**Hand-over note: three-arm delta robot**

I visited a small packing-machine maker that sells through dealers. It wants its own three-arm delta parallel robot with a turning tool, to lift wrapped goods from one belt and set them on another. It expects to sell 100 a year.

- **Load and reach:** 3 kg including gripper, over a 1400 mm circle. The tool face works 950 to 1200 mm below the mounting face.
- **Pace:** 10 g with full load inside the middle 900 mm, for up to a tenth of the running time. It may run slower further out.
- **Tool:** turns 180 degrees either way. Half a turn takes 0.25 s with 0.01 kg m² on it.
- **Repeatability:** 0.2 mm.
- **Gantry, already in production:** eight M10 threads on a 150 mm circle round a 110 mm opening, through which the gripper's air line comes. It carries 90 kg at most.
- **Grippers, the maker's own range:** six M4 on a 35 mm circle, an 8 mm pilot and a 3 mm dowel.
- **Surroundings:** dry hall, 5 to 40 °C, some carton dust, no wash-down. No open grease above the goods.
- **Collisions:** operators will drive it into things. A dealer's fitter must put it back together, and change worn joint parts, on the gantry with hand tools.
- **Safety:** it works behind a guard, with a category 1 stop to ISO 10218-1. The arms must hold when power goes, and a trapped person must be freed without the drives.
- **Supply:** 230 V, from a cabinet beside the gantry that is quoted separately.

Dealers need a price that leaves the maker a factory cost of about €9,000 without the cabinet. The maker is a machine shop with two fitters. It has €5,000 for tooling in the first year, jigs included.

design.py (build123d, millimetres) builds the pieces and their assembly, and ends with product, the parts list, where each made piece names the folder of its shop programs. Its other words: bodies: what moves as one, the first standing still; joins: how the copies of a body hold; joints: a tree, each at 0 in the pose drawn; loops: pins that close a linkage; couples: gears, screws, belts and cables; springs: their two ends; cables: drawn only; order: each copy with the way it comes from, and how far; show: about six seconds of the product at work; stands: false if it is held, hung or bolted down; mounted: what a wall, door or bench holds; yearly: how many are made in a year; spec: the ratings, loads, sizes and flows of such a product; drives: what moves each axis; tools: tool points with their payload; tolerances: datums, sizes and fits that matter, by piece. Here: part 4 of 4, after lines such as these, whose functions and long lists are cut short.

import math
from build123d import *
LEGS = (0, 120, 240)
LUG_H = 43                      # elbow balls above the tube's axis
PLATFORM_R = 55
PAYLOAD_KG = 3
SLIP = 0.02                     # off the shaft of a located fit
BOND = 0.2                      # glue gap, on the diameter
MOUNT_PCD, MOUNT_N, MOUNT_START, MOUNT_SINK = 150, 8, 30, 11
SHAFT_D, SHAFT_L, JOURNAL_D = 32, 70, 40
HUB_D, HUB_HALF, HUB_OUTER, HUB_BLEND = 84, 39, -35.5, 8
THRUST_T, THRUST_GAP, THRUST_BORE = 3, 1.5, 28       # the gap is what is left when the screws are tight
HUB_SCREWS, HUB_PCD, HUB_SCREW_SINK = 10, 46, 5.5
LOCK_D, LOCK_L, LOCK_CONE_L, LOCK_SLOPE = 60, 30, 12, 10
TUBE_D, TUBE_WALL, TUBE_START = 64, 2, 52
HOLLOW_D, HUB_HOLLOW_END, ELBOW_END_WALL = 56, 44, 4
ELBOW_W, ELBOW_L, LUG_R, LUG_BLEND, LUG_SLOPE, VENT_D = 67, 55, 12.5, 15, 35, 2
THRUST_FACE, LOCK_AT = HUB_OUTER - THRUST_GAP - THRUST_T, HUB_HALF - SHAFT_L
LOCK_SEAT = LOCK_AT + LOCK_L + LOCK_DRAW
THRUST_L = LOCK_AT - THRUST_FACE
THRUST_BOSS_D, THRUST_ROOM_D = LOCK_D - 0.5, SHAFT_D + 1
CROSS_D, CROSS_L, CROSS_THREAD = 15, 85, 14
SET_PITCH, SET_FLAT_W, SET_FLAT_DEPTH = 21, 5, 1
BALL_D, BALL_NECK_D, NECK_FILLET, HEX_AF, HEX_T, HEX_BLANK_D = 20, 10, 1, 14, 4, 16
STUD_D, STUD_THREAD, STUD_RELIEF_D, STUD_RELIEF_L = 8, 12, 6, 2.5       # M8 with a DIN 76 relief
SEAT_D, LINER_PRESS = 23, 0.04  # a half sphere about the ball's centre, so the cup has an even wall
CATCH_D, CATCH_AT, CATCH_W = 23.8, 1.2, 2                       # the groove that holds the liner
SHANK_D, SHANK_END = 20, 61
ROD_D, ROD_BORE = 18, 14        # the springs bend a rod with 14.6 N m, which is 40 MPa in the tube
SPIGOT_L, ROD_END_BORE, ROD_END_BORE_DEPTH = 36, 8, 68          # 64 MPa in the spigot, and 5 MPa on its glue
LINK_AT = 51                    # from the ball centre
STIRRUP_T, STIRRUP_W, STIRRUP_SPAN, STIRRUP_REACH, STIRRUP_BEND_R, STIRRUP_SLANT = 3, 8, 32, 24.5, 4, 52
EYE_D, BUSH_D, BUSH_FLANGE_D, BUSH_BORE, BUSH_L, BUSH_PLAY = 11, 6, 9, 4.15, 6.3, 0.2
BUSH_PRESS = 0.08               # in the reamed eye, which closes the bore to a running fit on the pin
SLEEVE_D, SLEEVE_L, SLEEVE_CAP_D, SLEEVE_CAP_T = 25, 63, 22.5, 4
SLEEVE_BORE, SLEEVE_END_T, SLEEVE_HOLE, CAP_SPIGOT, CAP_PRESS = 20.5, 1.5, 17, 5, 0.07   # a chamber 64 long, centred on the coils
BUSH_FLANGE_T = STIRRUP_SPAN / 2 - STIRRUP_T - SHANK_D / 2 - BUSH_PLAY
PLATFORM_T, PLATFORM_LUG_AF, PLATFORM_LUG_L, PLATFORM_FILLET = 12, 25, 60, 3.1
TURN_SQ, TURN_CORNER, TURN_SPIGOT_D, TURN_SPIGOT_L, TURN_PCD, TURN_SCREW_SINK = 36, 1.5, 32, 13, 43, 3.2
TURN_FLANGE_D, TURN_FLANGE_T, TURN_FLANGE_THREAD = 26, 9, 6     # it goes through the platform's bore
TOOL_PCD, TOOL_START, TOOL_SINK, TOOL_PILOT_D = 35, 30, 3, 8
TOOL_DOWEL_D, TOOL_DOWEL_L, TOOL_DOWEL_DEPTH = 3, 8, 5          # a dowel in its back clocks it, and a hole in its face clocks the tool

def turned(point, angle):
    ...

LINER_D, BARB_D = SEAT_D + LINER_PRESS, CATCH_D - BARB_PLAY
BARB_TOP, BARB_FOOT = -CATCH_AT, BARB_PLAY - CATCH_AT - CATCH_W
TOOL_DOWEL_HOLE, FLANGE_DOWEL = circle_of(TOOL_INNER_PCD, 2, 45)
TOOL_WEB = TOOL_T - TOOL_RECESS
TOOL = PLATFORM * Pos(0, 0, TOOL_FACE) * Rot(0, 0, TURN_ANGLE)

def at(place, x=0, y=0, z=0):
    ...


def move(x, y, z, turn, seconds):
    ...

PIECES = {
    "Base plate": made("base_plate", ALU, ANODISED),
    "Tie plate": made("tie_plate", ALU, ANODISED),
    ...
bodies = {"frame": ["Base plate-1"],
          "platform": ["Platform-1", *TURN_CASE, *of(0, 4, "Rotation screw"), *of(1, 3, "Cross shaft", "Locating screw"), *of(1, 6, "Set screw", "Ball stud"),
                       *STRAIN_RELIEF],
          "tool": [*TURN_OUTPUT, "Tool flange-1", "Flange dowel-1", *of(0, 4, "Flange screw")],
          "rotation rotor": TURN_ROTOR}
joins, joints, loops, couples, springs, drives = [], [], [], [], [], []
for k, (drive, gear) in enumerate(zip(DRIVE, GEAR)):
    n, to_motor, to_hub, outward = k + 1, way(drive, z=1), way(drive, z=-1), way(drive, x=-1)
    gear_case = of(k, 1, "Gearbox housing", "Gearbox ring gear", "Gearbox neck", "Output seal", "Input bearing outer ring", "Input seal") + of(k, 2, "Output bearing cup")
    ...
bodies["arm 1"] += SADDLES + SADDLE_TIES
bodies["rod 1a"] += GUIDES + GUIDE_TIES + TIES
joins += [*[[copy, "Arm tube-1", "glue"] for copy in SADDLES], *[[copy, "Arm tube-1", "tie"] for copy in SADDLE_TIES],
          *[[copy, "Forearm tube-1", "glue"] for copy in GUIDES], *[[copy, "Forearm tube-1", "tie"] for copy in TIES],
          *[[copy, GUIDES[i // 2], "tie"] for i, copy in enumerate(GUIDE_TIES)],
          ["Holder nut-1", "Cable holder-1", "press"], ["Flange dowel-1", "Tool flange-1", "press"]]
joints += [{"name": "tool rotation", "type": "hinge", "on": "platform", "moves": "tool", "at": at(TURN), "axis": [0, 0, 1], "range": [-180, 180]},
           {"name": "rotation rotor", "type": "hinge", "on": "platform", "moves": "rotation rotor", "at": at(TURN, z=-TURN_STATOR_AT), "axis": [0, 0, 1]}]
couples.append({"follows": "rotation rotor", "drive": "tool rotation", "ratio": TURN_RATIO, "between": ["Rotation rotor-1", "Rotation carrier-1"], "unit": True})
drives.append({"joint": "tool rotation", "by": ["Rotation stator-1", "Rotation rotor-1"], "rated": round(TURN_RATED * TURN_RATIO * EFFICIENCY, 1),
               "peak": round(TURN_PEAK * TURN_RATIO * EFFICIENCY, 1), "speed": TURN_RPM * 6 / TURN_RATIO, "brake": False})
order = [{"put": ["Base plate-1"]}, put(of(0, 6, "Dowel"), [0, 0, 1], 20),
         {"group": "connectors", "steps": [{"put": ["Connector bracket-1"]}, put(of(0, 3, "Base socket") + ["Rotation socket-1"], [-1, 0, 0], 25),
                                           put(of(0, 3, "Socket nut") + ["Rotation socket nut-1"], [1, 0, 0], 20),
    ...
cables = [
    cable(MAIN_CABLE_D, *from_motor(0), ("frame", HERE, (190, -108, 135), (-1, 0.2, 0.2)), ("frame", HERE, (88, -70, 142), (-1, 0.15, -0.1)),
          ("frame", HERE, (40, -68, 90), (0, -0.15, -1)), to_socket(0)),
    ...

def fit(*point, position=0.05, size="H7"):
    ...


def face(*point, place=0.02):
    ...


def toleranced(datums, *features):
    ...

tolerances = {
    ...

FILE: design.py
    "Shoulder hub": toleranced([(HUB_D / 2 - 5, 0, HUB_HALF), (SHAFT_D / 2, 0, HUB_HALF / 2)], fit(SHAFT_D / 2, 0, HUB_HALF / 2),
                               fit(LOCK_D / 2, 0, LOCK_AT + LOCK_L / 2), face(HUB_PCD / 2, 0, LOCK_SEAT, place=0.1),
                               fit(-TUBE_START - 5, (TUBE_D + BOND) / 2, 0, size="H8", position=0.1)),
    "Thrust flange": toleranced([(THRUST_ROOM_D / 2 + 1, 0, THRUST_L), (THRUST_BOSS_D / 2, 0, THRUST_L - 2)], face(HUB_D / 2 - 5, 0, THRUST_T, place=0.1)),
    "Elbow": toleranced([(LUG_R, HOLLOW_D / 2 + 2, 0), (ELBOW_L / 2, (TUBE_D + BOND) / 2, 0)],
                        fit(ELBOW_L / 2, (TUBE_D + BOND) / 2, 0, size="H8"), fit(LUG_R, LUG_H, SET_PITCH / 2)),
    "Cross shaft": toleranced([(CROSS_D / 2 - 2, 0, -CROSS_L / 2), (0, (CROSS_D - SLIP) / 2, 0)],
                              fit(0, (CROSS_D - SLIP) / 2, 0, size="h7"), face(CROSS_D / 2 - 2, 0, CROSS_L / 2)),
    "Ball stud": toleranced([(HEX_AF / 2 - 1, 0, 0), (STUD_D / 2, 0, -STUD_THREAD / 2)]),
    "Rod end": toleranced([(ROD_D / 2, 0, SHANK_END), ((ROD_BORE - BOND) / 2, 0, SHANK_END + SPIGOT_L / 2)],
                          fit(-CATCH_AT / 2, SEAT_D / 2, 0, size="H8"), fit(0, SHANK_D / 2 - 2, LINK_AT, position=0.2)),
    "Cup liner": toleranced([(LINER_D / 2 - 0.5, 0, 0), (LINER_D / 2, 0, BARB_TOP / 2)], fit(LINER_D / 2, 0, BARB_TOP / 2, size="h9")),
    "Stirrup": toleranced([(EYE_D, -STIRRUP_SPAN / 2, 0)], *[fit(0, side * (STIRRUP_SPAN - STIRRUP_T) / 2, 0, position=0.2) for side in (-1, 1)]),
    "Pivot bush": toleranced([(BUSH_FLANGE_D / 2 - 0.5, 0, BUSH_FLANGE_T), ((BUSH_D + BUSH_PRESS) / 2, 0, BUSH_L - 1)],
                             fit((BUSH_D + BUSH_PRESS) / 2, 0, BUSH_L - 1, size="h9"), fit(BUSH_BORE / 2, 0, BUSH_L / 2, size="H10")),
    "Spring sleeve": toleranced([(SLEEVE_BORE / 2 + 0.5, 0, CAP_SPIGOT), (SLEEVE_CAP_D / 2, 0, CAP_SPIGOT / 2)], fit(SLEEVE_CAP_D / 2, 0, CAP_SPIGOT / 2)),
    "Sleeve cap": toleranced([(SLEEVE_BORE / 2 + 0.3, 0, CAP_SPIGOT), ((SLEEVE_CAP_D + CAP_PRESS) / 2, 0, 0)], fit((SLEEVE_CAP_D + CAP_PRESS) / 2, 0, 0, size="h7")),
    "Platform": toleranced([(0, TURN_SPIGOT_D, -PLATFORM_T / 2), (TURN_SPIGOT_D / 2, 0, 0)], fit(TURN_SPIGOT_D / 2, 0, 0),
                           *[fit(*turned((SET_PITCH / 2, -PLATFORM_R), leg), 0, position=0.1) for leg in LEGS]),
    "Tool flange": toleranced([(0, TURN_FLANGE_D / 2 - 1, -TOOL_WEB), (TURN_FLANGE_D / 2, 0, -TOOL_WEB - 1)], fit(TURN_FLANGE_D / 2, 0, -TOOL_WEB - 1),
                              fit(TOOL_PILOT_D / 2, 0, -TOOL_WEB / 2), fit(*TOOL_DOWEL_HOLE, -TOOL_DOWEL_DEPTH / 2),
                              fit(*FLANGE_DOWEL, TOOL_DOWEL_DEPTH / 2 - TOOL_WEB), face(TOOL_PCD / 2, 0, 0)),
}

product = {
    "name": "Four-axis delta robot, 1400 mm",
    "yearly": 100,
    "pieces": PIECES, "bodies": bodies, "joins": joins, "joints": joints, "loops": loops, "couples": couples, "springs": springs, "drives": drives,
    "tools": [{"on": "Tool flange-1", "at": at(TOOL), "payload_kg": PAYLOAD_KG}],
    "cables": cables, "order": order, "tolerances": tolerances,
    "show": [move(-450, 0, 60, 0, 0.7), move(-450, 0, 190, 0, 0.4), move(-450, 0, 60, 0, 0.4), move(450, 0, 60, 180, 1), move(450, 0, 190, 180, 0.4),
             move(450, 0, 60, 180, 0.4), move(0, -450, 60, -90, 0.8), move(0, 450, 190, -180, 1), move(0, 0, 0, 0, 0.8)],
    "stands": False, "mounted": ["Base plate-1"],
    "spec": {"grams": 78000, "mates": [["Base plate-1", f"PCD {MOUNT_PCD}"], ["Tool flange-1", f"PCD {TOOL_PCD}"]]},
}
